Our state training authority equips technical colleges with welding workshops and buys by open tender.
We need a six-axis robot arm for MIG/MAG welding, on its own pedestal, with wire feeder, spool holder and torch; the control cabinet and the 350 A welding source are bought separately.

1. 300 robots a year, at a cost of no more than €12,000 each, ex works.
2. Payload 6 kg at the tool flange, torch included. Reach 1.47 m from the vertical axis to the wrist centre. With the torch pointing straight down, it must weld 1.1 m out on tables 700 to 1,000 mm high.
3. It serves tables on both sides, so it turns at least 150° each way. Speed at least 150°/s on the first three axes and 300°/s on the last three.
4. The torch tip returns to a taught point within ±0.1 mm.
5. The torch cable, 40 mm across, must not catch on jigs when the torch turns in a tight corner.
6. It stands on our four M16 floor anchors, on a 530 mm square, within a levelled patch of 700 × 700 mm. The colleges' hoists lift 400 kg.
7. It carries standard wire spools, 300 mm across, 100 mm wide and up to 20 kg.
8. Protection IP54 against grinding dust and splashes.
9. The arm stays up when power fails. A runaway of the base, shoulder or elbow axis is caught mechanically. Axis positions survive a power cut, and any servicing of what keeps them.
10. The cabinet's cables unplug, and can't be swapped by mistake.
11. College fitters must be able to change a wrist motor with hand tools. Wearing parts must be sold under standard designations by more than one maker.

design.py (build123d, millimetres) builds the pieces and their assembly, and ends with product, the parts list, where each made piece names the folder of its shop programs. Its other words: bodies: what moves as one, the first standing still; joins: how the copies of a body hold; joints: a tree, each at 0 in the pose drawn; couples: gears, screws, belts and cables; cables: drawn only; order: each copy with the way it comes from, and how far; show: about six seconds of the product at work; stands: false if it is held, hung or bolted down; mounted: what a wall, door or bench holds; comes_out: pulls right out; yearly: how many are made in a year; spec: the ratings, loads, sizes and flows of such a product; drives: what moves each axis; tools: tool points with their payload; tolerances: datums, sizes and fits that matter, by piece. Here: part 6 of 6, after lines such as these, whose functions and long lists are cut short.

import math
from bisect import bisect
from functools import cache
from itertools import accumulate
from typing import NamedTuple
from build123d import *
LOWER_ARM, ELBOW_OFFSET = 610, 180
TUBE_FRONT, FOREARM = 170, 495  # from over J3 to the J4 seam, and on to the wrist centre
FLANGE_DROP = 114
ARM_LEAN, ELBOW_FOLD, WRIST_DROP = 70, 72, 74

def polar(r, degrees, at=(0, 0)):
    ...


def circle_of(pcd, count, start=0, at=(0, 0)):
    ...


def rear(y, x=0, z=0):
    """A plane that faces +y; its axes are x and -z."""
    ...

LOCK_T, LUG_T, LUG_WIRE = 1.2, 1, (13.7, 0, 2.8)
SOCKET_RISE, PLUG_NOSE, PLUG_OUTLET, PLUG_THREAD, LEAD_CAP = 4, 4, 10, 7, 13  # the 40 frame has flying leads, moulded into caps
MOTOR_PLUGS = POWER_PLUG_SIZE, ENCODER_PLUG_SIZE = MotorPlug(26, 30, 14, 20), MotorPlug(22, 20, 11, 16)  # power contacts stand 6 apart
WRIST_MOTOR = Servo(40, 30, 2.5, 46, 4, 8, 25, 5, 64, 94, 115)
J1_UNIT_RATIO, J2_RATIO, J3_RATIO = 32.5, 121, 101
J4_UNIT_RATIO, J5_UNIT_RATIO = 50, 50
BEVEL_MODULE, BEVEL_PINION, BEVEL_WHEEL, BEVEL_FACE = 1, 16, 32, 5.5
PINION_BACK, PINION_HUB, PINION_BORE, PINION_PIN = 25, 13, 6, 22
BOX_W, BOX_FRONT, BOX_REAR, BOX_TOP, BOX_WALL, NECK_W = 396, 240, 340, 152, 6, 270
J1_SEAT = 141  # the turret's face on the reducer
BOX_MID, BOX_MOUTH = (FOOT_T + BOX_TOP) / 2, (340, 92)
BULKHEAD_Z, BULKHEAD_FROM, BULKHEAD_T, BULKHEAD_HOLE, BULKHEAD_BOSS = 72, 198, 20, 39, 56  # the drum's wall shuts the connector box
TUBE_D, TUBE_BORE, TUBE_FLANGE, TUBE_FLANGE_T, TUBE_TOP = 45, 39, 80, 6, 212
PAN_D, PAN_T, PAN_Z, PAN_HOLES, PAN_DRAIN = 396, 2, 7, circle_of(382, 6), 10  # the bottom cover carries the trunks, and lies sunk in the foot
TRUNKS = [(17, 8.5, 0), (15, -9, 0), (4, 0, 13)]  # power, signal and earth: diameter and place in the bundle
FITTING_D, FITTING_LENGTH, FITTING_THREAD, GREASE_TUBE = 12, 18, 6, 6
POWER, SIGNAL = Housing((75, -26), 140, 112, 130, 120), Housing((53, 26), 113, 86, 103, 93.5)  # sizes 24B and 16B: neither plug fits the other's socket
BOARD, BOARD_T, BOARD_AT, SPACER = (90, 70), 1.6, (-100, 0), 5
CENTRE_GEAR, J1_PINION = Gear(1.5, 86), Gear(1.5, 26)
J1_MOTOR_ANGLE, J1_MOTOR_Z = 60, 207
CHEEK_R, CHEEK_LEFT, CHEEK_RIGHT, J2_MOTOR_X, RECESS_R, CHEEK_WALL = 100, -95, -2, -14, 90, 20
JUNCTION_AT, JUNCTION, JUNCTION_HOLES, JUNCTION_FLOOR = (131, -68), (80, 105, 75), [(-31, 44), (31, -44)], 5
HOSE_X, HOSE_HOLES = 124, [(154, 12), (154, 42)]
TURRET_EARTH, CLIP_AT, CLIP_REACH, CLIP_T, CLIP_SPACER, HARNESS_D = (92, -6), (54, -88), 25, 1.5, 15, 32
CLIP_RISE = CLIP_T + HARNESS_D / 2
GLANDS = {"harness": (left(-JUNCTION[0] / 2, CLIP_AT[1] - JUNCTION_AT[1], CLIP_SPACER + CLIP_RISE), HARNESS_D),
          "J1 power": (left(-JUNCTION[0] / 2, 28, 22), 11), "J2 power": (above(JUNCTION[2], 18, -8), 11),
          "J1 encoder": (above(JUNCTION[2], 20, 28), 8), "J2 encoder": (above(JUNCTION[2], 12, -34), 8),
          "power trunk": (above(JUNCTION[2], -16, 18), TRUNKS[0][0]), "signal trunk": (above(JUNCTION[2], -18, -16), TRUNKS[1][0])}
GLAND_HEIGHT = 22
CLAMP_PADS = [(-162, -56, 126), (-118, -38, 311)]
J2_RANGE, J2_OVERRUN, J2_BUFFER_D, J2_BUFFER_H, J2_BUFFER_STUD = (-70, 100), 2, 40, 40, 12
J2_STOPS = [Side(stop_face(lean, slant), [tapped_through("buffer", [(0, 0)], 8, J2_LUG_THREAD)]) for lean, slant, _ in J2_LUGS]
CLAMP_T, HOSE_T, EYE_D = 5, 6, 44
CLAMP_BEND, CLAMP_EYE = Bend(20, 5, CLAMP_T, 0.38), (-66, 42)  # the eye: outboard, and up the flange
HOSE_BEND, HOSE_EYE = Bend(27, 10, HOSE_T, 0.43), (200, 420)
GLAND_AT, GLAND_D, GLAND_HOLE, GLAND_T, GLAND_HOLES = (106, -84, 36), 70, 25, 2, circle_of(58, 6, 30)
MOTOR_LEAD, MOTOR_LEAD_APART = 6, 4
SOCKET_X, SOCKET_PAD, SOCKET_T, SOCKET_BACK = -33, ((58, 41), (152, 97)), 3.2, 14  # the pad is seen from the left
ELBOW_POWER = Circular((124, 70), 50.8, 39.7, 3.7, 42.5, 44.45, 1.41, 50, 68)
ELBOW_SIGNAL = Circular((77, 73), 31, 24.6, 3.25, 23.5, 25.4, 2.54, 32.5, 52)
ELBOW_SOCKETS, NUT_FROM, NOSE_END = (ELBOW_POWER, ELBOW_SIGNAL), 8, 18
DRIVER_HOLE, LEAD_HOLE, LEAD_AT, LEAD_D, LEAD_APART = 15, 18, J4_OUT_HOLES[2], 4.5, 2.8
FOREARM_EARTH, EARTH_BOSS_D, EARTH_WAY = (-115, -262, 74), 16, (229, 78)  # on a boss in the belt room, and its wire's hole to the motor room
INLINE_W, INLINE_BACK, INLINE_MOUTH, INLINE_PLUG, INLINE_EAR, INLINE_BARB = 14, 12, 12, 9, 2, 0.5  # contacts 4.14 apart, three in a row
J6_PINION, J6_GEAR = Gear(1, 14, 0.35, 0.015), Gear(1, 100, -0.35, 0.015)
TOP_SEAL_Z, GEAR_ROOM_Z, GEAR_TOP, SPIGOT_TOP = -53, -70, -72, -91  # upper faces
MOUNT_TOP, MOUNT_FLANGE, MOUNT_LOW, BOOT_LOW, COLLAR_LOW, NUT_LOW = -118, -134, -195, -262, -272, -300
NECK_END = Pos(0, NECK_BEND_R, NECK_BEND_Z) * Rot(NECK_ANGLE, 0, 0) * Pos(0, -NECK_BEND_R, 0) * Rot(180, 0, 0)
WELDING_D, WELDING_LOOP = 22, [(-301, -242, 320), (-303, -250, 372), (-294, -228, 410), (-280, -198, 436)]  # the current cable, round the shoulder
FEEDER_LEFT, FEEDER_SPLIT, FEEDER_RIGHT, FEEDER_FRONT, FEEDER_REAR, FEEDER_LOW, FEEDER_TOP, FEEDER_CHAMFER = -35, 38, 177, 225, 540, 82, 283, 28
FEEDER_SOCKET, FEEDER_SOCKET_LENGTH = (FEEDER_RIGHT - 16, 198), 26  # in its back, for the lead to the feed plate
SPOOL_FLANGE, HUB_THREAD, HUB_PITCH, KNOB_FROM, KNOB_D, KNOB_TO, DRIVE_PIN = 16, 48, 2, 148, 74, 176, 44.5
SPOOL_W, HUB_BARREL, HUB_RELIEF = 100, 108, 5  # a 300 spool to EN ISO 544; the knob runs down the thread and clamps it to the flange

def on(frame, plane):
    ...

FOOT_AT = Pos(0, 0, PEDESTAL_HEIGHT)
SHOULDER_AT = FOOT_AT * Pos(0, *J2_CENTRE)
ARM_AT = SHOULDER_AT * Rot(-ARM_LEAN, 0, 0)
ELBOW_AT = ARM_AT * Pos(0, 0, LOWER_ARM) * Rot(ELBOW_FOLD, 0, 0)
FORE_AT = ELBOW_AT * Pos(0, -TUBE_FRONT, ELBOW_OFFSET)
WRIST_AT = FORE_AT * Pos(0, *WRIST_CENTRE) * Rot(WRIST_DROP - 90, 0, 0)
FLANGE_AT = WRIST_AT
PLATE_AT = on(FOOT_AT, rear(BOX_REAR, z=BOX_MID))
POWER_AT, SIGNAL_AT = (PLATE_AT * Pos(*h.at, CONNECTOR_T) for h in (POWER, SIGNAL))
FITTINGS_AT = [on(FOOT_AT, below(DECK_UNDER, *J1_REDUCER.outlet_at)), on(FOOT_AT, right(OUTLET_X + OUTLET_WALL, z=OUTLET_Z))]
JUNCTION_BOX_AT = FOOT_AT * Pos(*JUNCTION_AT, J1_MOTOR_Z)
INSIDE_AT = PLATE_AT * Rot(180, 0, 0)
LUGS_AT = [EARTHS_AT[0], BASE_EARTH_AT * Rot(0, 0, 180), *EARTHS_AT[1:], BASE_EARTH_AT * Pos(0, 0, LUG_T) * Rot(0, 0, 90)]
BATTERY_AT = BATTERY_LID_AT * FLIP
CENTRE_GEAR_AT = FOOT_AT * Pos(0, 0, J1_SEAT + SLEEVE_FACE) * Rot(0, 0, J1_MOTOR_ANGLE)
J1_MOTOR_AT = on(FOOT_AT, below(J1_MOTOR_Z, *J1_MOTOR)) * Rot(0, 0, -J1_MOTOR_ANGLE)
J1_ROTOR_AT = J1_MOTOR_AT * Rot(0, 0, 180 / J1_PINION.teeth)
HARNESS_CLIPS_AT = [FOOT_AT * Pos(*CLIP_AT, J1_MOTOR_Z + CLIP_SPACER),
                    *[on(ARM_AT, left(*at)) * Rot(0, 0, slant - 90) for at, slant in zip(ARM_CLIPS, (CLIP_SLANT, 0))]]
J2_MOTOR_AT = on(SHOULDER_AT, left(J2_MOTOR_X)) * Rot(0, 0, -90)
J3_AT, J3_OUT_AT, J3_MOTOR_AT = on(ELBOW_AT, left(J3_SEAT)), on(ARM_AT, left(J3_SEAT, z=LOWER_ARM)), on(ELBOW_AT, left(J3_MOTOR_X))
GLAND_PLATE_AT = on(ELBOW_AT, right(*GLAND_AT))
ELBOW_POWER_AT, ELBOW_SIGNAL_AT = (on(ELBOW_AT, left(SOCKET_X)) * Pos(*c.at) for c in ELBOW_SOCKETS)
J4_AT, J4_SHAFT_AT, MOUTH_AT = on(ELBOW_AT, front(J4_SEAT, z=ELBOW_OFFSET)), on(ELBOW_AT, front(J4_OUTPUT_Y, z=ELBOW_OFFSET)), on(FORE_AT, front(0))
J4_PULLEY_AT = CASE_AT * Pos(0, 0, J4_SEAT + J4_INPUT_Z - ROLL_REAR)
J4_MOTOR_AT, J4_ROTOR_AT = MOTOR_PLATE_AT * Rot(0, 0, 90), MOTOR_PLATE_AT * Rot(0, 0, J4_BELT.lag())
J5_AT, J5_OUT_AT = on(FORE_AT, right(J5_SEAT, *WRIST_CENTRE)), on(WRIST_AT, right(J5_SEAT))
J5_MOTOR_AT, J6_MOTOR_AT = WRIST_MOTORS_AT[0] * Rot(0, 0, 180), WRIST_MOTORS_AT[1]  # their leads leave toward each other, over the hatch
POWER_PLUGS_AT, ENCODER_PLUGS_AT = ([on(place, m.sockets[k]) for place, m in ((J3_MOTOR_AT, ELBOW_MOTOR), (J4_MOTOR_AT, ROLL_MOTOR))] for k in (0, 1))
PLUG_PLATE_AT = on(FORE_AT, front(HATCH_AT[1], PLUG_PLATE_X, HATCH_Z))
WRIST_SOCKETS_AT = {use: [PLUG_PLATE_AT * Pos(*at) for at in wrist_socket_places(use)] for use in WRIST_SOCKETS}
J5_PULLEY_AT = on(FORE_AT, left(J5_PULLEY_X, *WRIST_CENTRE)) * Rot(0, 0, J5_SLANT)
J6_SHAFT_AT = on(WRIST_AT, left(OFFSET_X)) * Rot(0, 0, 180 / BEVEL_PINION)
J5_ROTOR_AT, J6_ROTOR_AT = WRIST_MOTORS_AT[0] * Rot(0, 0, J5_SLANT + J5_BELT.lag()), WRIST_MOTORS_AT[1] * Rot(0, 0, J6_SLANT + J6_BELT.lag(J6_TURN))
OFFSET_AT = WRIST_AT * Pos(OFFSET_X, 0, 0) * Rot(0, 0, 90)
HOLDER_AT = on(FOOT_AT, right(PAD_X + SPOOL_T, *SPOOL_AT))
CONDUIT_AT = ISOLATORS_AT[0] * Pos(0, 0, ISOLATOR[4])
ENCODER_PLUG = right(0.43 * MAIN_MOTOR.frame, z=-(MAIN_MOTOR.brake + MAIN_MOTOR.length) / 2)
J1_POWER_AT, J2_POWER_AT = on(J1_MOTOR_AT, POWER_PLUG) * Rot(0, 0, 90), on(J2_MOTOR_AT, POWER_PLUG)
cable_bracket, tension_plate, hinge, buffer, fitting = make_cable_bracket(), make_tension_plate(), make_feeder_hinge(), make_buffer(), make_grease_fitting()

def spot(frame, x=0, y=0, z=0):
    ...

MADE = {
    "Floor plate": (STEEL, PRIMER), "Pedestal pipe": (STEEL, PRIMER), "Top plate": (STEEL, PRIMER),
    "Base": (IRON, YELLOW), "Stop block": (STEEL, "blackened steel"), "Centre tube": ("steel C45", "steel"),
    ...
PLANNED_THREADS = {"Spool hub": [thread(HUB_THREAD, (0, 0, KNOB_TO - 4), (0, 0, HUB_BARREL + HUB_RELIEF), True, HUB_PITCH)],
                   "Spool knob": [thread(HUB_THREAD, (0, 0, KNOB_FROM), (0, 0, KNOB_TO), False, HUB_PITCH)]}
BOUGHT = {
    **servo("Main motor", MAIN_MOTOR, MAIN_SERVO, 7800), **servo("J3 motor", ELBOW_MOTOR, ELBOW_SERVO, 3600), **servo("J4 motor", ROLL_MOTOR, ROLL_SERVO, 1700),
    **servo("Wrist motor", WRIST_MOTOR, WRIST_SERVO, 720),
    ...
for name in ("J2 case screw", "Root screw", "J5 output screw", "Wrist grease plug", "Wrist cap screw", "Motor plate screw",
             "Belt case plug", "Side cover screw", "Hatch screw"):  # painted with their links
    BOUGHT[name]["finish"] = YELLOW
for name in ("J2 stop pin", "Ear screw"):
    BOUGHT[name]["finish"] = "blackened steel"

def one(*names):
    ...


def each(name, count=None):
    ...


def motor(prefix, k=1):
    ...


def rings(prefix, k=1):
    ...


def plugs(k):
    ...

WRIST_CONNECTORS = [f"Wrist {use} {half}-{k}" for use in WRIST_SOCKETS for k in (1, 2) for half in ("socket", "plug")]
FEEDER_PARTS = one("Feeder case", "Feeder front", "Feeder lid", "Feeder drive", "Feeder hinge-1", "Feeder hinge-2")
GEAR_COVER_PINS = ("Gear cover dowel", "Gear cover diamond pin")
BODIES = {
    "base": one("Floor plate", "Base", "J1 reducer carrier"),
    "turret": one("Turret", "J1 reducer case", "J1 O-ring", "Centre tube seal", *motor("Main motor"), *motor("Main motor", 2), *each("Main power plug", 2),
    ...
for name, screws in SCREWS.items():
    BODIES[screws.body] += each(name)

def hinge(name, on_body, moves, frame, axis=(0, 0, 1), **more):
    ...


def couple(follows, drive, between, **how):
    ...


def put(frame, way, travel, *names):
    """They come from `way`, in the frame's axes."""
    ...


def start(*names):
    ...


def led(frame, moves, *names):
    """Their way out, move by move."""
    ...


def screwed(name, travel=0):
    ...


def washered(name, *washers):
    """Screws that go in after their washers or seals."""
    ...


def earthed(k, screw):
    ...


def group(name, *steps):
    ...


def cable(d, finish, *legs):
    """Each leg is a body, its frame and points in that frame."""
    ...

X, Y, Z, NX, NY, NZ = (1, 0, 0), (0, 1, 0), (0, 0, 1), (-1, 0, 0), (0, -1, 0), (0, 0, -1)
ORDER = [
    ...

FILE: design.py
    group("base", start("Base"), put(FOOT_AT, Z, 40, "Stop block"), screwed("Stop block screw"), put(FOOT_AT, Z, 20, "J1 dowel"),
          *[put(place, Z, 15, f"Grease fitting-{k + 1}") for k, place in enumerate(FITTINGS_AT)], *washered("J1 outlet plug", "Plug seal-7")),
    group("centre tube", start("Centre tube"), put(FOOT_AT, Z, 140, "Centre tube O-ring"), put(FOOT_AT, NZ, 20, "Tube bush-1")),
    group("J1", start("Turret"), put(FOOT_AT, NZ, 70, "@J1 reducer"), screwed("J1 case screw"), screwed("Stop screw"), put(FOOT_AT, NZ, 130, "@base"),
          screwed("J1 carrier screw"), put(FOOT_AT, NZ, 230, "@centre tube"), screwed("Centre tube screw"), put(FOOT_AT, Y, 40, "Trunk clamp"),
          put(FOOT_AT, NZ, 15, "Bottom cover"), screwed("Bottom cover screw"), put(FOOT_AT, Y, 20, "Earth lug-2"), *earthed(5, "Base earth screw"),
          put(FOOT_AT, Z, 30, "Centre tube seal"), put(FOOT_AT, Z, 20, "Tube bush-2"), *washered("J1 grease plug", "Plug seal-1", "Plug seal-2"),
          *earthed(1, "Turret earth screw"), put(FOOT_AT, NX, 20, "Turret liner"), put(FOOT_AT, NX, 50, "J2 stop pin")),
    group("hose bracket", start("Hose bracket"), put(FOOT_AT, X, 15, "Hose grommet")),
    *[group(f"cable bracket {k}", start(f"Cable bracket-{k}"), put(ARM_AT, Z, 15, f"Bracket grommet-{k}")) for k in (1, 2)],
    group("connector plate", start("Connector plate"), put(PLATE_AT, Z, 30, "Base socket-1", "Cable hood-1"),
          put(PLATE_AT, Z, 30, "Signal socket", "Signal hood"), screwed("Socket screw"), screwed("Earth screw"),
          put(INSIDE_AT, Z, 20, "Earth lug-1"), put(INSIDE_AT, Z, 20, "Earth lock washer-1"), put(INSIDE_AT, Z, 20, "Earth nut")),
    group("battery lid", start("Battery lid"), put(BATTERY_AT, Z, 20, *each("Board spacer", 4)), put(BATTERY_AT, Z, 20, "Battery board"), screwed("Board screw")),
    group("J1 motor", start(*motor("Main motor"), "Main motor rotor-1", "Main power plug-1", "J1 encoder plug"),
          put(J1_ROTOR_AT, X, 12, "Main motor key-1"), put(J1_ROTOR_AT, Z, 45, "J1 pinion"), put(J1_ROTOR_AT, Z, 10, "Pinion washer"), screwed("Pinion screw")),
    group("J2 motor", start(*motor("Main motor", 2), "Main motor rotor-2", "Main power plug-2", "J2 encoder plug"),
          put(J2_MOTOR_AT, X, 12, "Main motor key-2"), put(J2_MOTOR_AT, Z, 45, "J2 reducer input gear"),
          screwed("J2 input screw", 90)),
    group("J3 motor", start(*motor("J3 motor"), "J3 motor rotor"), put(J3_MOTOR_AT, X, 12, "J3 motor key"),
          put(J3_MOTOR_AT, Z, 40, "J3 reducer input gear"), screwed("J3 input screw", 70)),
    group("J4 motor", start(*motor("J4 motor"), "J4 motor rotor"), put(J4_MOTOR_AT, Z, 40, "Motor plate"), screwed("J4 motor screw"),
          put(J4_ROTOR_AT, X, 10, "J4 motor key")),
    group("gland", start("Gland plate"), put(GLAND_PLATE_AT, Z, 10, "Grommet")),
    group("elbow", start("Elbow housing"), put(ELBOW_AT, NX, 10, "J3 O-ring"), put(ELBOW_AT, NX, 90, "J3 reducer case", "J3 reducer carrier"),
          screwed("J3 case screw"), put(ELBOW_AT, X, 10, "J3 motor O-ring"), put(ELBOW_AT, X, 140, "@J3 motor"), screwed("J3 motor screw"),
          put(ELBOW_AT, NY, 25, "J4 stop pin"), put(ELBOW_AT, X, 10, *each("Blanking plug", 2)),
          *washered("J3 grease plug", "Plug seal-5", "Plug seal-6"),
          *earthed(2, "Elbow earth screw"), put(ELBOW_AT, X, 15, "@gland"), screwed("Gland plate screw"),
          put(ELBOW_AT, NX, 40, "Elbow connector", "Elbow signal connector"), screwed("Elbow socket screw"),
          put(ELBOW_AT, Y, 70, "J4 gear housing", "J4 gear output", "J4 wave generator"), screwed("J4 housing screw"),
          put(ELBOW_AT, NY, 40, *rings("J4 bearing")), put(ELBOW_AT, NY, 20, "J4 seal"), put(ELBOW_AT, NY, 140, "J4 shaft"), screwed("J4 shaft screw"),
          put(ELBOW_AT, NY, 30, "Lead clamp"), put(ELBOW_AT, NY, 15, "Root dowel"),
          put(ELBOW_AT, Y, 30, "Belt case"), screwed("Belt case screw"), put(ELBOW_AT, Y, 60, "J4 pulley"),
          screwed("J4 pulley screw"), put(ELBOW_AT, NY, 45, "@J4 motor"), screwed("Motor plate screw"), put(ELBOW_AT, Y, 65, "J4 motor pulley"),
          put(ELBOW_AT, Y, 40, "J4 rotor washer"), screwed("J4 rotor screw"), {"put": one("J4 belt"), "in_place": "wound"}, put(ELBOW_AT, Y, 15, "Belt lid"),
          screwed("Belt lid screw"), screwed("Belt case plug"), put(ELBOW_AT, Y, 140, "Guide pipe"), screwed("Guide pipe screw"),
          *[step for k in (0, 1) for step in (put(POWER_PLUGS_AT[k], Z, 10, *plugs(k + 1)), put(
              POWER_PLUGS_AT[k], Z, 22, *each("Power plug screw")[2 * k:2 * k + 2], *each("Encoder plug screw")[2 * k:2 * k + 2]))]),
    group("hatch", start("Motor hatch"), put(FORE_AT, Z, 10, "Plug plate"), *[put(PLUG_PLATE_AT, NZ, 20, *WRIST_CONNECTORS[k:k + 2]) for k in (0, 2, 4, 6)]),
    group("torch insulator", start("Torch insulator"), put(WRIST_AT, NZ, 15, *each("Insulator insert", 4))),
    group("lower arm", start("Lower arm"), put(ARM_AT, X, 15, "J2 dowel", "J3 dowel"), put(ARM_AT, NX, 25, "Lower window liner", "Upper window liner"),
          put(ARM_AT, NY, 20, "Buffer-1"), put(ARM_AT, Y, 20, "Buffer-2"),
          *[put(on(ARM_AT, stop.plane), Z, 15, f"J2 buffer-{k + 1}") for k, stop in enumerate(J2_STOPS)],
          *washered("Hub outlet plug", "Plug seal-8", "Plug seal-9"), *earthed(4, "Arm earth screw")),
    group("J6 shaft", start("J6 shaft"), put(J6_SHAFT_AT, NZ, 25, *rings("Bevel bearing")), put(J6_SHAFT_AT, NZ, 20, "Bevel pinion"),
          put(J6_SHAFT_AT, X, 16, "Bevel pin")),
    group("offset shaft", start("Offset shaft"), put(OFFSET_AT, Z, 70, *rings("Offset bearing", 2)), put(OFFSET_AT, Z, 70, "Offset spacer")),
    group("tool flange", start("Gear cover"), put(WRIST_AT, Z, 15, *rings("Flange bearing")), put(WRIST_AT, Z, 10, "Bearing retainer"), screwed("Retainer screw"),
          put(WRIST_AT, NZ, 70, "Tool flange"), put(WRIST_AT, Z, 45, "Flange gear"), screwed("Flange gear screw"), put(WRIST_AT, NZ, 15, "Flange seal")),

    group("wrist", start("Wrist body"), put(WRIST_AT, NZ, 55, "Top seal"), put(WRIST_AT, NZ, 15, *GEAR_COVER_PINS),
          put(WRIST_AT, Z, 80, *rings("Offset bearing", 1)), put(WRIST_AT, NZ, 100, "@offset shaft"),
          put(WRIST_AT, Z, 75, "Bevel shim"), led(OFFSET_AT, [(4, 0, 0), (0, 0, 75)], "Bevel wheel key"), put(WRIST_AT, Z, 75, "Bevel wheel"),
          put(WRIST_AT, Z, 60, "Bevel wheel washer"),
          screwed("Bevel wheel screw"), put(WRIST_AT, NZ, 55, "@tool flange"), screwed("Gear cover screw"),
          put(WRIST_AT, NX, 45, "@J6 shaft"), put(WRIST_AT, Z, 10, "Wrist cap"), screwed("Wrist cap screw"),
          *washered("Wrist grease plug", *each("Wrist plug seal", 2)), put(WRIST_AT, NZ, 10, "Tool dowel"), put(WRIST_AT, NX, 30, "J5 dowel")),
    *[group(f"J{4 + k} motor", start(*motor("Wrist motor", k), f"Wrist motor rotor-{k}"), put(FORE_AT, NX, 35, f"Tension plate-{k}"),
            screwed(f"J{4 + k} motor screw"), put(FORE_AT, NX, 30, f"Wrist motor pulley-{k}"), put(rotor, X, 12, f"Pulley set screw-{k}"))
      for k, rotor in ((1, J5_ROTOR_AT), (2, J6_ROTOR_AT))],
    group("forearm", start("Forearm"), screwed("Ear screw"), *earthed(3, "Forearm earth screw"),
          put(FORE_AT, X, 30, "J5 gear housing", "J5 gear output", "J5 wave generator"), screwed("J5 housing screw"), put(FORE_AT, NX, 25, "J5 pulley"),
          screwed("J5 pulley screw"), put(FORE_AT, X, 75, "@wrist"), screwed("J5 output screw"), put(FORE_AT, NX, 20, *rings("Pulley bearing")),
          put(FORE_AT, NX, 150, "@J5 motor"), put(FORE_AT, NX, 150, "@J6 motor"), screwed("Tension screw"), {"put": one("J5 belt"), "in_place": "wound"},
          put(J6_SHAFT_AT, X, 6, "J6 pulley key"), put(FORE_AT, NX, 20, "J6 pulley"), put(FORE_AT, NX, 10, "J6 pulley washer"), screwed("J6 pulley screw"),
          {"put": one("J6 belt"), "in_place": "wound"}, put(FORE_AT, NX, 20, *each("Side cover dowel", 4)), put(FORE_AT, NX, 30, "Side cover"),
          screwed("Side cover screw")),
    group("shelf", start("Shelf gusset"), put(ELBOW_AT, Z, 20, "Feeder shelf")),
    group("feeder", start(*FEEDER_PARTS), put(ELBOW_AT, NZ, 20, "Feeder insulator"), *washered("Feeder screw", *each("Feeder washer", 4))),
    group("spool hub", start("Spool hub"), put(HOLDER_AT, Z, 20, "Spool pin")),
    start("Floor plate"), put(FOOT_AT, Z, 30, "Pedestal pipe"), put(FOOT_AT, Z, 30, "Top plate"), put(FOOT_AT, Z, 20, *each("Foot dowel", 2)),
    put(FOOT_AT, Z, 60, "@J1"),
    led(FOOT_AT, [(0, 0, -75), (200, 0, 0)], "Foot bolt-1", "Foot bolt-4"), led(FOOT_AT, [(0, 0, -75), (-200, 0, 0)], "Foot bolt-2", "Foot bolt-3"),
    *[led(FOOT_AT, [(0, 0, 35), (100 * way, 0, 0)], f"{name}-{a}", f"{name}-{b}") for name in ("Foot washer", "Foot nut") for way, a, b in ((1, 1, 4), (-1, 2, 3))],
    put(FOOT_AT, Y, 50, "@connector plate"), screwed("Connector plate screw"), put(FOOT_AT, Y, 40, "@battery lid"), screwed("Battery lid screw"),
    put(FOOT_AT, Z, 150, "Junction box"), screwed("Junction box screw"), put(FOOT_AT, Z, 150, "Clip spacer"), put(FOOT_AT, Z, 150, "Harness clip"),
    screwed("Harness clip screw"), put(FOOT_AT, Z, 20, "Main motor O-ring-1"),
    put(FOOT_AT, Z, 150, "@J1 motor"), screwed("J1 motor screw"), put(FOOT_AT, Z, 150, "@hose bracket"), screwed("Hose bracket screw"),
    put(FOOT_AT, NX, 10, "J2 O-ring"), put(FOOT_AT, NX, 40, "J2 reducer case", "J2 reducer carrier"), screwed("J2 case screw"),
    *washered("J2 grease plug", "Plug seal-3", "Plug seal-4"), put(FOOT_AT, X, 30, "Main motor O-ring-2"), put(FOOT_AT, X, 130, "@J2 motor"),
    screwed("J2 motor screw"), put(FOOT_AT, NX, 50, "@lower arm"), *washered("J2 carrier screw", *each("J2 carrier washer", 8)),
    *[put(ARM_AT, NY, 20, f"@cable bracket {k}") for k in (1, 2)], screwed("Cable bracket screw"),
    put(FOOT_AT, X, 60, "@elbow"), *washered("J3 carrier screw", *each("J3 carrier washer", 8)), put(FORE_AT, NY, 40, "@forearm"),
    *[led(FORE_AT, [(0, -45, 0), (250, 0, 0)], *each(name, 6)) for name in ("Root washer", "Root screw")],
    put(ELBOW_AT, NX, 20, "Harness power plug", "Harness signal plug"),
    put(FORE_AT, NZ, 70, "@hatch"), screwed("Hatch screw"), put(ARM_AT, NX, 20, "Harness clip-2", "Harness clip-3"), screwed("Arm clip screw"),
    put(ELBOW_AT, X, 12, "@shelf"), screwed("Gusset screw"), put(ELBOW_AT, Z, 40, "@feeder"), *washered("Shelf screw", *each("Shelf washer", 4)),
    put(WRIST_AT, NZ, 20, "@torch insulator"), *washered("Insulator screw", *each("Insulator washer", 6)), put(WRIST_AT, NZ, 10, *each("Insulator cap", 6)),
    put(WRIST_AT, NZ, 30, "Collision mount", "Torch body"), screwed("Mount screw"),
    put(WRIST_AT, NZ, 110, "Torch boot"),
    put(WRIST_AT, NZ, 30, "Neck nut", "Torch neck", "Contact tip"), put(FLANGE_AT * NECK_END, Z, 50, "Nozzle insulator", "Gas nozzle"),
    put(FOOT_AT, X, 20, "Spool bracket"), screwed("Spool bracket screw"), put(FOOT_AT, X, 20, "Spool cover"), put(FOOT_AT, X, 180, "Spool axle"),
    put(FOOT_AT, NX, 30, "Axle nut"), put(FOOT_AT, X, 170, "@spool hub"),
    put(FOOT_AT, X, 35, "Brake disc"), put(FOOT_AT, X, 35, "Brake spring"), put(FOOT_AT, X, 20, "Brake washer"), screwed("Brake screw"),
    put(FOOT_AT, X, 30, "Spool knob"),
    put(FOOT_AT, Z, 10, "Coupling isolator-1"), put(FOOT_AT, Z, 30, "Conduit coupling", "Coupling sleeve"), put(FOOT_AT, NZ, 20, "Coupling isolator-2"),
    put(FOOT_AT, NZ, 20, "Coupling nut"),
    {"put": one("Cable tie"), "in_place": "tied"},
]
# The grooved pins grip by their ridges, which aren't drawn
# The boot is stretched over its two seats, and the split rubber plugs are squeezed in round their cables
PRESSED = [("Trunk clamp", "Base"), ("Lead clamp", "J4 shaft"), ("Centre tube seal", "Turret"), ("J4 seal", "Elbow housing"),
           ("J4 bearing inner ring", "J4 shaft"), ("Pulley bearing outer ring", "J5 pulley"),
           ("Bevel bearing outer ring", "Wrist body"), ("Offset bearing outer ring-1", "Wrist body"), ("Offset bearing outer ring-2", "Wrist body"),
           ("Top seal", "Wrist body"), *[(name, "Wrist body") for name in GEAR_COVER_PINS],
           *[(name, "Forearm") for name in each("Side cover dowel", 4)],
           ("Flange bearing outer ring", "Gear cover"), ("Flange bearing inner ring", "Tool flange"), ("Flange seal", "Gear cover"), ("Bevel pin", "J6 shaft"),
           ("Tool dowel", "Tool flange"), ("Spool pin", "Spool hub"), ("Torch boot", "Collision mount"), ("J1 dowel", "Base"),
           ("J2 dowel", "Lower arm"), ("J3 dowel", "Lower arm"), ("Root dowel", "J4 shaft"), ("J5 dowel", "Wrist body"), ("J2 stop pin", "Turret"),
           ("J4 stop pin", "Elbow housing"), *[(name, "Top plate") for name in each("Foot dowel", 2)],
           *[(name, "Centre tube") for name in each("Tube bush", 2)], *[(name, "Torch insulator") for name in each("Insulator cap", 6)]]
GLUED = [("J4 bearing outer ring", "Elbow housing"), ("Turret liner", "Turret"), ("Lower window liner", "Lower arm"), ("Upper window liner", "Lower arm")]
SNAPPED = [("Grommet", "Gland plate"), ("Hose grommet", "Hose bracket"), *zip(each("Bracket grommet", 2), each("Cable bracket", 2)),
           *[(name, "Plug plate") for name in WRIST_CONNECTORS[::2]]]
J6_RATIO = J6_GEAR.teeth / J6_PINION.teeth

RUBBER = "black rubber"
CLAMP_EYES = [(x + CLAMP_EYE[0], y - CLAMP_T + CLAMP_EYE[1], z - CLAMP_BEND.outside + CLAMP_T / 2) for x, y, z in CLAMP_PADS]
TRUNK_LOOP = 158  # radius of the trunks' loose turn under the deck, which gives them 1.6 m to take the twist of J1
SLEEVE, HARNESS_END = "#c9c6c0 plastic", [(-176, -103, 91), (-164, -108, 85)]  # where the silver sleeve ends, beside the elbow


def gland(name):
    """A cable's end in a gland of the junction box."""
    return "turret", on(JUNCTION_BOX_AT, GLANDS[name][0]), (0, 0, GLAND_HEIGHT + 4), (0, 0, GLAND_HEIGHT)


def backward(leg):
    return *leg[:2], *leg[:1:-1]


def clipped(body, k):
    """The harness's way through one of its clips."""
    return body, HARNESS_CLIPS_AT[k], (8, 0, CLIP_RISE), (-8, 0, CLIP_RISE)


def plugged(place, plug):
    """A lead's end in the plug of J3 or J4."""
    return "elbow", on(place, plug.outlet), (0, 0, PLUG_OUTLET + 2), (0, 0, PLUG_OUTLET)


def welding_line(d, finish, u, v, *feed):
    """Up the outside of the lower arm to the feeder; u and v set it beside its neighbours."""
    return cable(d, finish, *feed, ("lower arm", ARM_AT, (-246 + 1.2 * u, -30 + v, 30), *[(x + u, y + v, z) for x, y, z in CLAMP_EYES],
                                    (-178 + u, -18 + v, 385 + v / 2), (-182 + u, -74 + v / 2, 440 + v)),
                 ("elbow", ELBOW_AT, (-192 + u, -176 + v, 104 - v / 3), (-186 + u, -96 + v / 3, 164 - v), (-176 + u, 40, 146 - v), (-140 + u, 190, 122 - v),
                  (-86 + u / 2, 284 - u, 124 - v), (FEEDER_LEFT + 6, 304 - u, 128 - v)))


def thin_line(d, finish, v):
    """From the floor through the hose bracket, across the turret and round the shoulder."""
    return welding_line(d, finish, 10, v, ("base", FOOT_AT, (-230 + 2 * v, 980, -445), (-170 + 2 * v, 720, -330), (-100 + 2 * v, 500, 30)),
                        ("turret", FOOT_AT, (70 + v, 345, 215 + v), (168 + v, 250, 320 + v), (168 + v, 210, 402 + v), (HOSE_X, HOSE_EYE[0], HOSE_EYE[1] + v),
                         (50, 200, 405 + v), (-30, 176, 345 + v), (-58, 100, 300 + v), (-62, 20, 276 + v), (-92, -24, 276 + v), (-150, -50, 303 + v),
                         (-199 + v / 2, -112, 314 + v), (-209 + v, -186, 337), (-211 + v, -226, 382), (-211 + v, -232, 436), (-222 + v, -200, 476 - v)))


def under_deck(d, x, y):
    """Through the bulkhead, once round on the bottom cover and up the centre tube; x and y are a cable's place in the bundle."""
    low = PAN_Z + (max(d, TRUNKS[0][0] * bool(y)) + 3) / 2 + 1.1 * y
    turn = [(*polar(TRUNK_LOOP + x, a), low + share * (BULKHEAD_Z + y - low)) for a, share in ((42, 0.6), (10, 0.2), *[(a, 0) for a in range(-25, -200, -33)])]
    return ("base", FOOT_AT, *[(x, BULKHEAD_FROM + along, BULKHEAD_Z + y) for along in (BULKHEAD_T + 4, BULKHEAD_T, 4, 0)],
            *[(*polar(70 - x, a, (70, BULKHEAD_FROM)), BULKHEAD_Z + y - drop) for a, drop in ((220, 2), (255, 8))], *turn,
            *[(*polar(75 + x, a, (-75, 58)), low) for a in (140, 90, 45, 0)], (x, 17 + 0.7 * y, 14 + low - 0.3 * y), (x, y, 68), (x, y, 90))


def trunk(k, name):
    """From the bulkhead to the junction box."""
    d, x, y = TRUNKS[k]
    foot, end = Vector(x, y, J1_MOTOR_Z + JUNCTION[2] + GLAND_HEIGHT + 4), GLANDS[name][0].origin + (*JUNCTION_AT, J1_MOTOR_Z + GLAND_HEIGHT + 4)
    bow = [(foot + end) / 2 + (end - foot) * along + (0, 0, (end - foot).length * up) for along, up in circle_of(1, 8)[4:0:-1]]
    return cable(d, RUBBER, under_deck(d, x, y), ("turret", FOOT_AT, (x, y, TUBE_TOP + 20), *bow), gland(name))


def tail(k, housing, n, *loop):
    """Behind the bulkhead a trunk's cores run on in three sleeves, in a service loop that lets the connector plate come 150 off; n is -1, 0 or 1."""
    (u, v), (d, x, y) = housing.at, TRUNKS[k]
    way, apart = math.copysign(1, x), (d // 2 + 1) * n
    start = polar(d / 4, -90 * way - 120 * n, (x, BULKHEAD_Z + y))
    lanes = [(-0.8 * way, 0.6), *[(0, 1)] * (len(loop) - 2), (0.8 * way, 0.7)]
    return cable(d // 2, RUBBER, ("base", FOOT_AT, *[(start[0], BULKHEAD_FROM + BULKHEAD_T + along, start[1]) for along in (4, 6)],
                                  *[(px + apart * a, py + apart * b, pz) for (px, py, pz), (a, b) in zip(loop, lanes)],
                                  *[(u + 14 * n * way, BOX_REAR - back, BOX_MID - v) for back in (14, 11)]))


def behind(c, u=0, v=0):
    """Where a lead leaves the back of one of the elbow's sockets."""
    return [(SOCKET_X + SOCKET_BACK + along, u - c.at[0], c.at[1] + v) for along in (0, 3)]


def elbow_lead(k, place, *between):
    """From the elbow's socket for power (0) or encoders (1), through the gland plate, to the motor of J3 or J4."""
    u, v = (1 - 2 * k) * MOTOR_LEAD_APART, (2 * place - 1) * MOTOR_LEAD_APART
    return cable(MOTOR_LEAD, RUBBER, ("elbow", ELBOW_AT, *behind(ELBOW_SOCKETS[k], v, -5), (34, -100 + v, 52 + 16 * k),
                                      *[(GLAND_AT[0] + x, GLAND_AT[1] + u, GLAND_AT[2] + v) for x in (-22, -6, 8)], *between),
                 plugged((POWER_PLUGS_AT, ENCODER_PLUGS_AT)[k][place], MOTOR_PLUGS[k]))


def wrist_lead(k, place, *between):
    """From the elbow's socket for power (0) or encoders (1), coiled on the J4 shaft's waist and through the root to the hatch's socket for J5 or J6."""
    u, v = 1 - 2 * place, 2 * k - 1
    lane, out, u, v = (2 * v - u) * 2.5, behind(ELBOW_SOCKETS[k], -3 * u, 5), u * LEAD_APART, v * LEAD_APART
    coil = [(x, lane - 72 - 3.5 * n, z) for n in range(14) for x, z in [polar(46, 60 * n - 50)]]
    return cable(LEAD_D, RUBBER, ("elbow", ELBOW_AT, *out, (0, 0.95 * out[0][1] - 3, out[0][2] + 8), (12, 0.5 * out[0][1] + lane / 2 - 40, 104), (15, lane - 76, 124)),
                 ("elbow", ELBOW_AT * Pos(0, 0, ELBOW_OFFSET), *coil[:7]), ("forearm", FORE_AT * Pos(0, TUBE_FRONT, 0), *coil[7:]),
                 ("forearm", FORE_AT, (28, 50 + lane, 35 + v), (8 + u, 43 + lane / 2, LEAD_AT[1] + v), (u, 26, LEAD_AT[1] + v), (u, 0, LEAD_AT[1] + v),
                  (u, v / 3 - 13, 39 + v), (u - 1, v / 3 - 19, 42 + 0.7 * v), (u, v / 3 - 32, 63 + v / 2), (u + 2, -54, 67 + v), *between),
                 ("forearm", [*WRIST_SOCKETS_AT.values()][k][place], (0, 0, INLINE_BACK + 2), (0, 0, INLINE_BACK)))


def flying_lead(k, place, *between):
    """From the motor of J5 or J6 to its plug for power (0) or encoder (1)."""
    return cable(LEAD_D, RUBBER, ("forearm", on((J5_MOTOR_AT, J6_MOTOR_AT)[place], WRIST_MOTOR.sockets[k]), (0, 0, 0), (0, 0, 1)), ("forearm", FORE_AT, *between),
                 ("forearm", [*WRIST_SOCKETS_AT.values()][k][place], *[(0, 0, -INLINE_MOUTH - INLINE_PLUG - along) for along in (2, 0)]))


def harness_tail(d, place, c, u):
    """From the end of the harness's sleeve to one of its two plugs."""
    return cable(d, SLEEVE, ("elbow", ELBOW_AT, *[(x, y + u, z) for x, y, z in HARNESS_END]), ("elbow", place, (0, 0, c.length + 6), (0, 0, c.length)))


# Supply: the cabinet (3 x 380 V, 2.6 kVA) holds six drivers, the 24 V 4 A brake outputs, the 5 V 1.5 A encoder rail
# and the stop circuit, which cuts the drives and drops the brakes. Its breakers and each driver's overload trip guard the motors.
# Motor phases, 220 V: J1 and J2 18 A peak, J3 13 A, J4 8 A, J5 and J6 3 A. With the brakes they run in the power cable, the power trunk,
# and from the junction box's plugs in the power leads and the arm harness. In the base's connector the phases of J1 and J2 take two 16 A poles each.
# The elbow's power socket takes 24 cores (U, V, W, earth and the brake's pair for J3 to J6; the phases of J3 on two poles each) and the earth core: 28 of 37 poles.
# J3 and J4 have flat 15 A plugs on their motors; J5 and J6 have flying leads to 9.5 A plugs on the hatch.
# The six encoders (5 V, RS-485) take the signal cable and trunk, those of J3 to J6 then the elbow's signal socket (4 x 7 cores and 4 screens: 32 of 37 poles).
# The fused battery board (3.6 V, 0.3 mA) keeps their counts.
# The green wires take the earth core to a screw of its own, on bare metal, in connector plate, base, turret, lower arm, elbow and forearm.
# The pedestal is bonded to the base by the foot's dowels, and by its bolts, whose seats are left bare.
# The collision switch (24 V 20 mA) reaches the stop circuit by a pair in the torch cable and the red lead.
# The welding source feeds the feeder (24 V 4 A) by the red lead, gas by the blue tube, and 350 A by the welding cable and the torch cable.
# These three lie loose on the floor and follow J1; the tie draws a millimetre into the welding cable's jacket.
CABLES = [
    cable(24, RUBBER, ("base", FOOT_AT, (POWER.at[0] + POWER.gland_end, 411, 112), (262, 411, 104), (338, 411, 26), (305, 411, -60), (210, 420, -96),
                       (40, 520, -230), (-150, 720, -425), (-330, 980, -438))),
    cable(13, "light grey plastic", ("base", FOOT_AT, (SIGNAL.at[0] + SIGNAL.gland_end, 411, 60), (186, 414, 30), (232, 422, -32), (312, 436, -84),
                                     (470, 540, -250), (600, 760, -435), (680, 980, -443))),
    trunk(0, "power trunk"), trunk(1, "signal trunk"),
    *[tail(0, POWER, n, (24, 254, 66), (62, 268, 48), (120, 268, 40), (158, 268, 72), (140, 272, 110), (100, 286, 114)) for n in (-1, 0, 1)],
    *[tail(1, SIGNAL, n, (-22, 252, 78), (-58, 266, 96), (-108, 266, 104), (-138, 268, 70), (-108, 272, 37), (-30, 278, 42), (30, 292, 54)) for n in (-1, 0, 1)],
    cable(GREASE_TUBE, "white plastic", ("base", FITTINGS_AT[0], (0, 0, FITTING_LENGTH), (-6, 0, 32)),
          ("base", FOOT_AT, (-92, 0, 26), (-120, 0, 40), (-146, 0, 56)), ("base", FITTINGS_AT[1], (0, 0, FITTING_LENGTH + 4), (0, 0, FITTING_LENGTH))),
    cable(4, "green plastic", ("base", LUGS_AT[0], LUG_WIRE, (30, 0, 4), (48, 1, 7))),
    cable(4, "green plastic", ("base", LUGS_AT[6], LUG_WIRE, (22, 0, 0)),
          ("base", FOOT_AT, (162, 312, 42), (178, 296, 46), (180, 294, 100), (168, 294, 134), (134, 298, 134), (120, 312, 116)),
          ("base", POWER_AT, (45, 0, -17), (45, 0, -14))),
    cable(4, "red plastic", ("base", BATTERY_AT, (38, 0, SPACER + 8), (37, 0, SPACER + 14), (20, 6, 40), (-30, 14, 42), (-62, 6, 42), (-62, -20, 42), (-30, -28, 42)),
          ("base", INSIDE_AT, (-40, -28, 30), (6, -26, 28), (SIGNAL.at[0] - 30, -SIGNAL.at[1], 11))),
    cable(11, RUBBER, backward(gland("J1 power")), ("turret", FOOT_AT, (16, -38, 228), (-36, -8, 224), (-42, 50, 225), (-25, 108, 258)),
          ("turret", J1_POWER_AT, (33.6, 0, 33.4))),
    cable(8, RUBBER, backward(gland("J1 encoder")), ("turret", FOOT_AT, (153, -18, 333), (158, 30, 318), (156, 100, 300), (116, 164, 340), (107, 190, 415)),
          ("turret", on(J1_MOTOR_AT, ENCODER_PLUG), (0, 0, 62))),
    cable(11, RUBBER, backward(gland("J2 power")), ("turret", FOOT_AT, (146, -92, 341)), ("turret", J2_POWER_AT, (40, 0, 33.4), (33.6, 0, 33.4))),
    cable(8, RUBBER, backward(gland("J2 encoder")), ("turret", FOOT_AT, (154, -99, 332), (184, -94, 338), (210, -112, 351)),
          ("turret", on(J2_MOTOR_AT, ENCODER_PLUG), (-25.2, 0, 40.5))),
    cable(HARNESS_D, SLEEVE, backward(gland("harness")), clipped("turret", 0),
          ("turret", FOOT_AT, (-19, -88, 242), (-83, -84, 259), (-147, -71, 277), (-213, -87, 273), (-254, -144, 261), (-258, -212, 284), (-250, -247, 346)),
          ("lower arm", ARM_AT, (-238, 4, -66), (-223, -11, 2)), clipped("lower arm", 1),
          ("lower arm", ARM_AT, (-203, 41, 128), (-170, 40, 170), (-138, 33, 212), (-122, 26, 262), (-120, 19, 315), (-143, 13, 363)), clipped("lower arm", 2),
          ("lower arm", ARM_AT, (-143, 40, 507), (-207, 58, 556), (-258, 12, 601)), ("elbow", ELBOW_AT, (-263, -21, 67), (-228, -72, 97), *HARNESS_END)),
    harness_tail(17, ELBOW_POWER_AT, ELBOW_POWER, -6), harness_tail(11, ELBOW_SIGNAL_AT, ELBOW_SIGNAL, 9),
    elbow_lead(0, 0, (129, -76, 35), (150, -69, 58), (162, -60, 59), (170, -53, 49)),
    elbow_lead(1, 0, (151, -88, 32), (181, -98, 66), (201, -80, 78), (220, -51, 56)),
    elbow_lead(0, 1, (148, -81, 42), (188, -78, 53), (189, -76, 80)), elbow_lead(1, 1, (140, -88, 40), (183, -115, 55), (182, -120, 83)),
    wrist_lead(0, 0, (30, -84, 58), (48, -122, 57), (48, -176, 56), (45, -206, 58), (26, -212, 60), (11, -195, 61)),
    wrist_lead(0, 1, (23, -89, 67), (49, -122, 88), (50, -160, 93), (47, -189, 93), (37, -198, 77), (30, -184, 62)),
    wrist_lead(1, 0, (33, -81, 68), (49, -118, 73), (49, -176, 76), (48, -209, 82), (28, -218, 84), (10, -199, 83)),
    wrist_lead(1, 1, (27, -85, 65), (47, -122, 65), (51, -157, 61), (52, -185, 59), (43, -194, 71), (33, -186, 82)),
    flying_lead(0, 0, (-62, -126, 77), (-43, -115, 64), (-29, -111, 57), (-9, -95, 56), (2, -95, 57), (11, -103, 60)),
    flying_lead(0, 1, (-76, -149, 77), (-56, -157, 59), (-27, -132, 56), (-11, -109, 67), (12, -90, 65), (29, -98, 62)),
    flying_lead(1, 0, (-11, -128, 79), (-14, -109, 96), (-8, -75, 100), (14, -75, 87), (12, -112, 82)),
    flying_lead(1, 1, (-25, -151, 79), (-8, -156, 94), (4, -129, 101), (5, -99, 98), (17, -91, 90), (29, -99, 83)),
    welding_line(WELDING_D, RUBBER, -7, 0, ("base", FOOT_AT, (-330, 900, -438), (-240, 680, -320), (-150, 490, 40)),
                 ("turret", FOOT_AT, (-62, 330, 275), (-44, 190, 305), (-44, 100, 262), (-52, 22, 243), (-94, -18, 248), (-164, -24, 282),
                  (-244, -56, 282), (-292, -130, 274), (-300, -202, 286), *WELDING_LOOP)),
    thin_line(8, "#1f6fd0 plastic", 4.5), thin_line(7, "#c8282c plastic", -4.5),
    cable(14, RUBBER, ("turret", CONDUIT_AT, (0, 0, 114), (10, 2, 200)),
          ("turret", FOOT_AT, (348, 498, 837), (378, 545, 930), (450, 680, 1080), (520, 900, 1230)),
          ("elbow", ELBOW_AT, (500, 860, 680), (390, 1040, 540), (220, 990, 350), (60, 800, 215), (4, 640, 181), (0, FEEDER_REAR + 24, ELBOW_OFFSET))),
    cable(8, RUBBER, ("elbow", on(ELBOW_AT, rear(FEEDER_REAR, *FEEDER_SOCKET)), (0, 0, FEEDER_SOCKET_LENGTH), (0, 0, FEEDER_SOCKET_LENGTH + 3)),
          ("elbow", ELBOW_AT, (164, 604, 168), (166, 602, 100), (130, 586, 66), (60, 590, 72), (10, 574, 100), (4, FEEDER_REAR, 104), (4, FEEDER_REAR - 4, 104))),
    # The torch cable's sleeve is corrugated
    cable(40, RUBBER, ("elbow", ELBOW_AT, (0, FEEDER_FRONT - 40, ELBOW_OFFSET), (0, 80, ELBOW_OFFSET)),
          ("forearm", FORE_AT, (0, -30, 0), (0, -142, 6), (0, -247, 25), (0, -335, 48), (0, -400, 53)),
          ("wrist", WRIST_AT, (0, 38, 50), (0, 8, 8), (0, 0, -46)), ("flange", FLANGE_AT, (0, 0, MOUNT_LOW + 15))),
    cable(4, "green plastic", ("base", LUGS_AT[1], LUG_WIRE, (24, 0, 0)), ("base", FOOT_AT, (110, 306, 84), (40, 280, 86), (4, 250, 86)), under_deck(*TRUNKS[2]),
          ("turret", FOOT_AT, (*TRUNKS[2][1:], TUBE_TOP + 8), (12, 17, 240), (36, 6, 236)), ("turret", LUGS_AT[2], (32, -2, 8), LUG_WIRE)),
    cable(4, "green plastic", ("lower arm", LUGS_AT[5], LUG_WIRE, (30, 3, 8)),
          ("lower arm", HARNESS_CLIPS_AT[1], (28, -26, CLIP_RISE), (12, -HARNESS_D / 2, CLIP_RISE))),
    cable(4, "green plastic", ("elbow", LUGS_AT[3], LUG_WIRE, (24, 0, 16)),
          ("elbow", ELBOW_AT, (-42, -44, 84), (-66, -68, 98), (-86, -94, 94)), ("elbow", ELBOW_POWER_AT, (-12.4, 12.4, ELBOW_POWER.length - 7))),
    cable(4, "green plastic", ("forearm", LUGS_AT[4], LUG_WIRE, (20, -1, 4)),
          ("forearm", FORE_AT, (-116, -EARTH_WAY[0] - 4, EARTH_WAY[1] - 1), (-110, -EARTH_WAY[0], EARTH_WAY[1]), (-102, -EARTH_WAY[0], EARTH_WAY[1]),
           (-82, -230, 71), (-48, -217, 64), (-6, -228, 65), (12, -220, 71), (12, -196, 72), (4, -178, 63)),
          ("forearm", WRIST_SOCKETS_AT["power"][0], (-4.5, 0, INLINE_BACK))),
]
WELDED = [("Pedestal pipe", "Floor plate"), ("Top plate", "Pedestal pipe"), ("Feeder shelf", "Shelf gusset"), ("Plug plate", "Motor hatch")]
# Each axis: its motor, rated and peak torque in N m, and degrees a second
DRIVES = {"J1": ("Main motor", 1, 480, 1200, 163), "J2": ("Main motor", 2, 580, 1500, 150), "J3": ("J3 motor", 1, 190, 570, 170),
          "J4": ("J4 motor", 1, 55, 160, 300), "J5": ("Wrist motor", 1, 21, 56, 300), "J6": ("Wrist motor", 2, 11, 33, 398)}
# Taught points, J1 to J6: a straight seam of 800 mm, 1150 mm ahead, with the torch held at one push angle; then it is swung out to be cleaned
APPROACH, RETREAT = (-18.3, 103.6, -84, -4.9, -11.7, -36.8), (20.6, 105.3, -86.6, -7.9, -6.7, -76.6)
CLEANING, HOME = (45, 85, -80, -70, -20, 60), (0, 0, 0, 0, 0, 0)
SEAM = [(-18.3, 105.9, -77.3, -5.4, -20.7, -37.8), (-8.8, 101.5, -70.6, -6.7, -22.1, -48.2), (1.3, 100.3, -68.8, -7.7, -21.6, -58.9),
        (11.2, 102.3, -71.8, -8.4, -19.5, -69), (20.6, 107.5, -79.8, -8.5, -15.6, -78)]


def taught(point, seconds, **how):
    return {"move": dict(zip(DRIVES, point)), "seconds": seconds, **how}


def made(name):
    material, finish = MADE[name]
    planned = {"threads": PLANNED_THREADS[name]} if name in PLANNED_THREADS else {}
    return {"folder": name.lower().replace(" ", "_"), "material": material, "finish": finish, **planned}


def drive(joint, prefix, k, rated, peak, speed):
    coupled = {"with": "J5"} if joint == "J6" else {}
    return {"joint": joint, "by": [f"{prefix} stator-{k}", f"{prefix} rotor-{k}"], "rated": rated, "peak": peak, "speed": speed, "brake": True, **coupled}


product = {
    "name": "Six-axis hollow-wrist arc welding robot",
    "yearly": 300,
    "pieces": {**{name: made(name) for name in MADE}, **BOUGHT},
    "bodies": BODIES,
    "joins": [[*one(a, b), how] for how, pairs in (("weld", WELDED), ("press", PRESSED), ("glue", GLUED), ("snap", SNAPPED)) for a, b in pairs],

    # Each axis has its whole range; the controller's interference zones keep torch and feeder off the base and turret
    "joints": [
        hinge("J1", "base", "turret", FOOT_AT * Pos(0, 0, J1_SEAT), range=[-165, 165]),
        hinge("J2", "turret", "lower arm", SHOULDER_AT * Pos(CHEEK_LEFT, 0, 0), X, range=[ARM_LEAN + lean for lean in J2_RANGE]),
        hinge("J3", "lower arm", "elbow", ELBOW_AT, X, range=[-80 - ELBOW_FOLD, 80 - ELBOW_FOLD]),
        hinge("J4", "elbow", "forearm", J4_AT, range=[-150, 150]),
        hinge("J5", "forearm", "wrist", J5_AT, range=[-110 - WRIST_DROP, 110 - WRIST_DROP]),
        hinge("J6", "wrist", "flange", WRIST_AT * Pos(0, 0, GEAR_TOP), range=[-360, 360]),
        hinge("J1 sleeve", "turret", "J1 sleeve", CENTRE_GEAR_AT),
        hinge("J1 rotor", "turret", "J1 rotor", J1_MOTOR_AT, NZ),
        hinge("J2 rotor", "turret", "J2 rotor", J2_MOTOR_AT, NZ),
        hinge("J3 rotor", "elbow", "J3 rotor", J3_MOTOR_AT, NZ),
        hinge("J4 input", "elbow", "J4 input", J4_PULLEY_AT, NZ),
        hinge("J4 rotor", "elbow", "J4 rotor", J4_MOTOR_AT, NZ),
        hinge("J5 input", "forearm", "J5 input", J5_PULLEY_AT, NZ),
        hinge("J5 rotor", "forearm", "J5 rotor", J5_ROTOR_AT, NZ),
        hinge("J6 rotor", "forearm", "J6 rotor", J6_ROTOR_AT, NZ),
        hinge("offset shaft", "wrist", "offset shaft", OFFSET_AT * Pos(0, 0, GEAR_ROOM_Z)),
        hinge("J6 shaft", "wrist", "J6 shaft", J6_SHAFT_AT * Pos(0, 0, PINION_BACK), NZ),
        hinge("spool", "turret", "spool hub", HOLDER_AT * Pos(0, 0, SPOOL_FLANGE), holds_by=one("Brake disc", "Spool hub")),
        {**hinge("spool knob", "spool hub", "spool knob", HOLDER_AT * Pos(0, 0, KNOB_FROM)), "type": "screw", "pitch": HUB_PITCH, "comes_out": True,
         "range": [360 * (z - KNOB_FROM) / HUB_PITCH for z in (SPOOL_FLANGE + SPOOL_W, KNOB_TO)]},  # from the spool's face to the thread's end
    ],
    "couples": [
        couple("J1 sleeve", "J1", ("J1 reducer sleeve", "J1 reducer carrier"), ratio=J1_UNIT_RATIO, unit=True),
        couple("J1 rotor", "J1 sleeve", ("J1 pinion", "Centre gear"), ratio=-CENTRE_GEAR.teeth / J1_PINION.teeth),
        couple("J2 rotor", "J2", ("J2 reducer input gear", "J2 reducer carrier"), ratio=J2_RATIO, unit=True),
        couple("J3 rotor", "J3", ("J3 reducer input gear", "J3 reducer carrier"), ratio=-J3_RATIO, unit=True),
        couple("J4 input", "J4", ("J4 wave generator", "J4 gear output"), ratio=-J4_UNIT_RATIO, unit=True),
        couple("J4 rotor", "J4 input", ("J4 motor pulley", "J4 pulley"), belt="J4 belt-1"),
        couple("J5 input", "J5", ("J5 wave generator", "J5 gear output"), ratio=-J5_UNIT_RATIO, unit=True),
        couple("J5 rotor", "J5 input", ("Wrist motor pulley-1", "J5 pulley"), belt="J5 belt-1"),
        couple("offset shaft", "J6", ("Offset shaft", "Flange gear"), ratio=-J6_RATIO),
        couple("J6 shaft", "offset shaft", ("Bevel pinion", "Bevel wheel"), ratio=-BEVEL_WHEEL / BEVEL_PINION),
        couple("J6 rotor", "J6 shaft", ("Wrist motor pulley-2", "J6 pulley"), belt="J6 belt-1"),
    ],
    "drives": [drive(joint, *row) for joint, row in DRIVES.items()],
    "tools": [{"on": "Tool flange-1", "at": spot(WRIST_AT, z=-FLANGE_DROP), "payload_kg": 6}],
    "cables": CABLES,
    "order": ORDER,
    "show": [taught(APPROACH, 1.4), taught(SEAM[0], 0.4), *[taught(point, 0.6, steady=True) for point in SEAM[1:]],
             taught(RETREAT, 0.4), taught(CLEANING, 0.9), taught(HOME, 1.4)],
    "stands": False,
    "mounted": ["Floor plate-1"],
    "tolerances": {"together": [["Forearm", "Side cover"]]},
    "spec": {
        "grams": 166000 + 19000 + 141000,
        "ip": 54,
        "loads": [{"on": "Spool hub-1", "newtons": 200, "way": NZ, "at": spot(HOLDER_AT, z=SPOOL_FLANGE + SPOOL_W / 2)}],  # a full 20 kg spool
    },
}
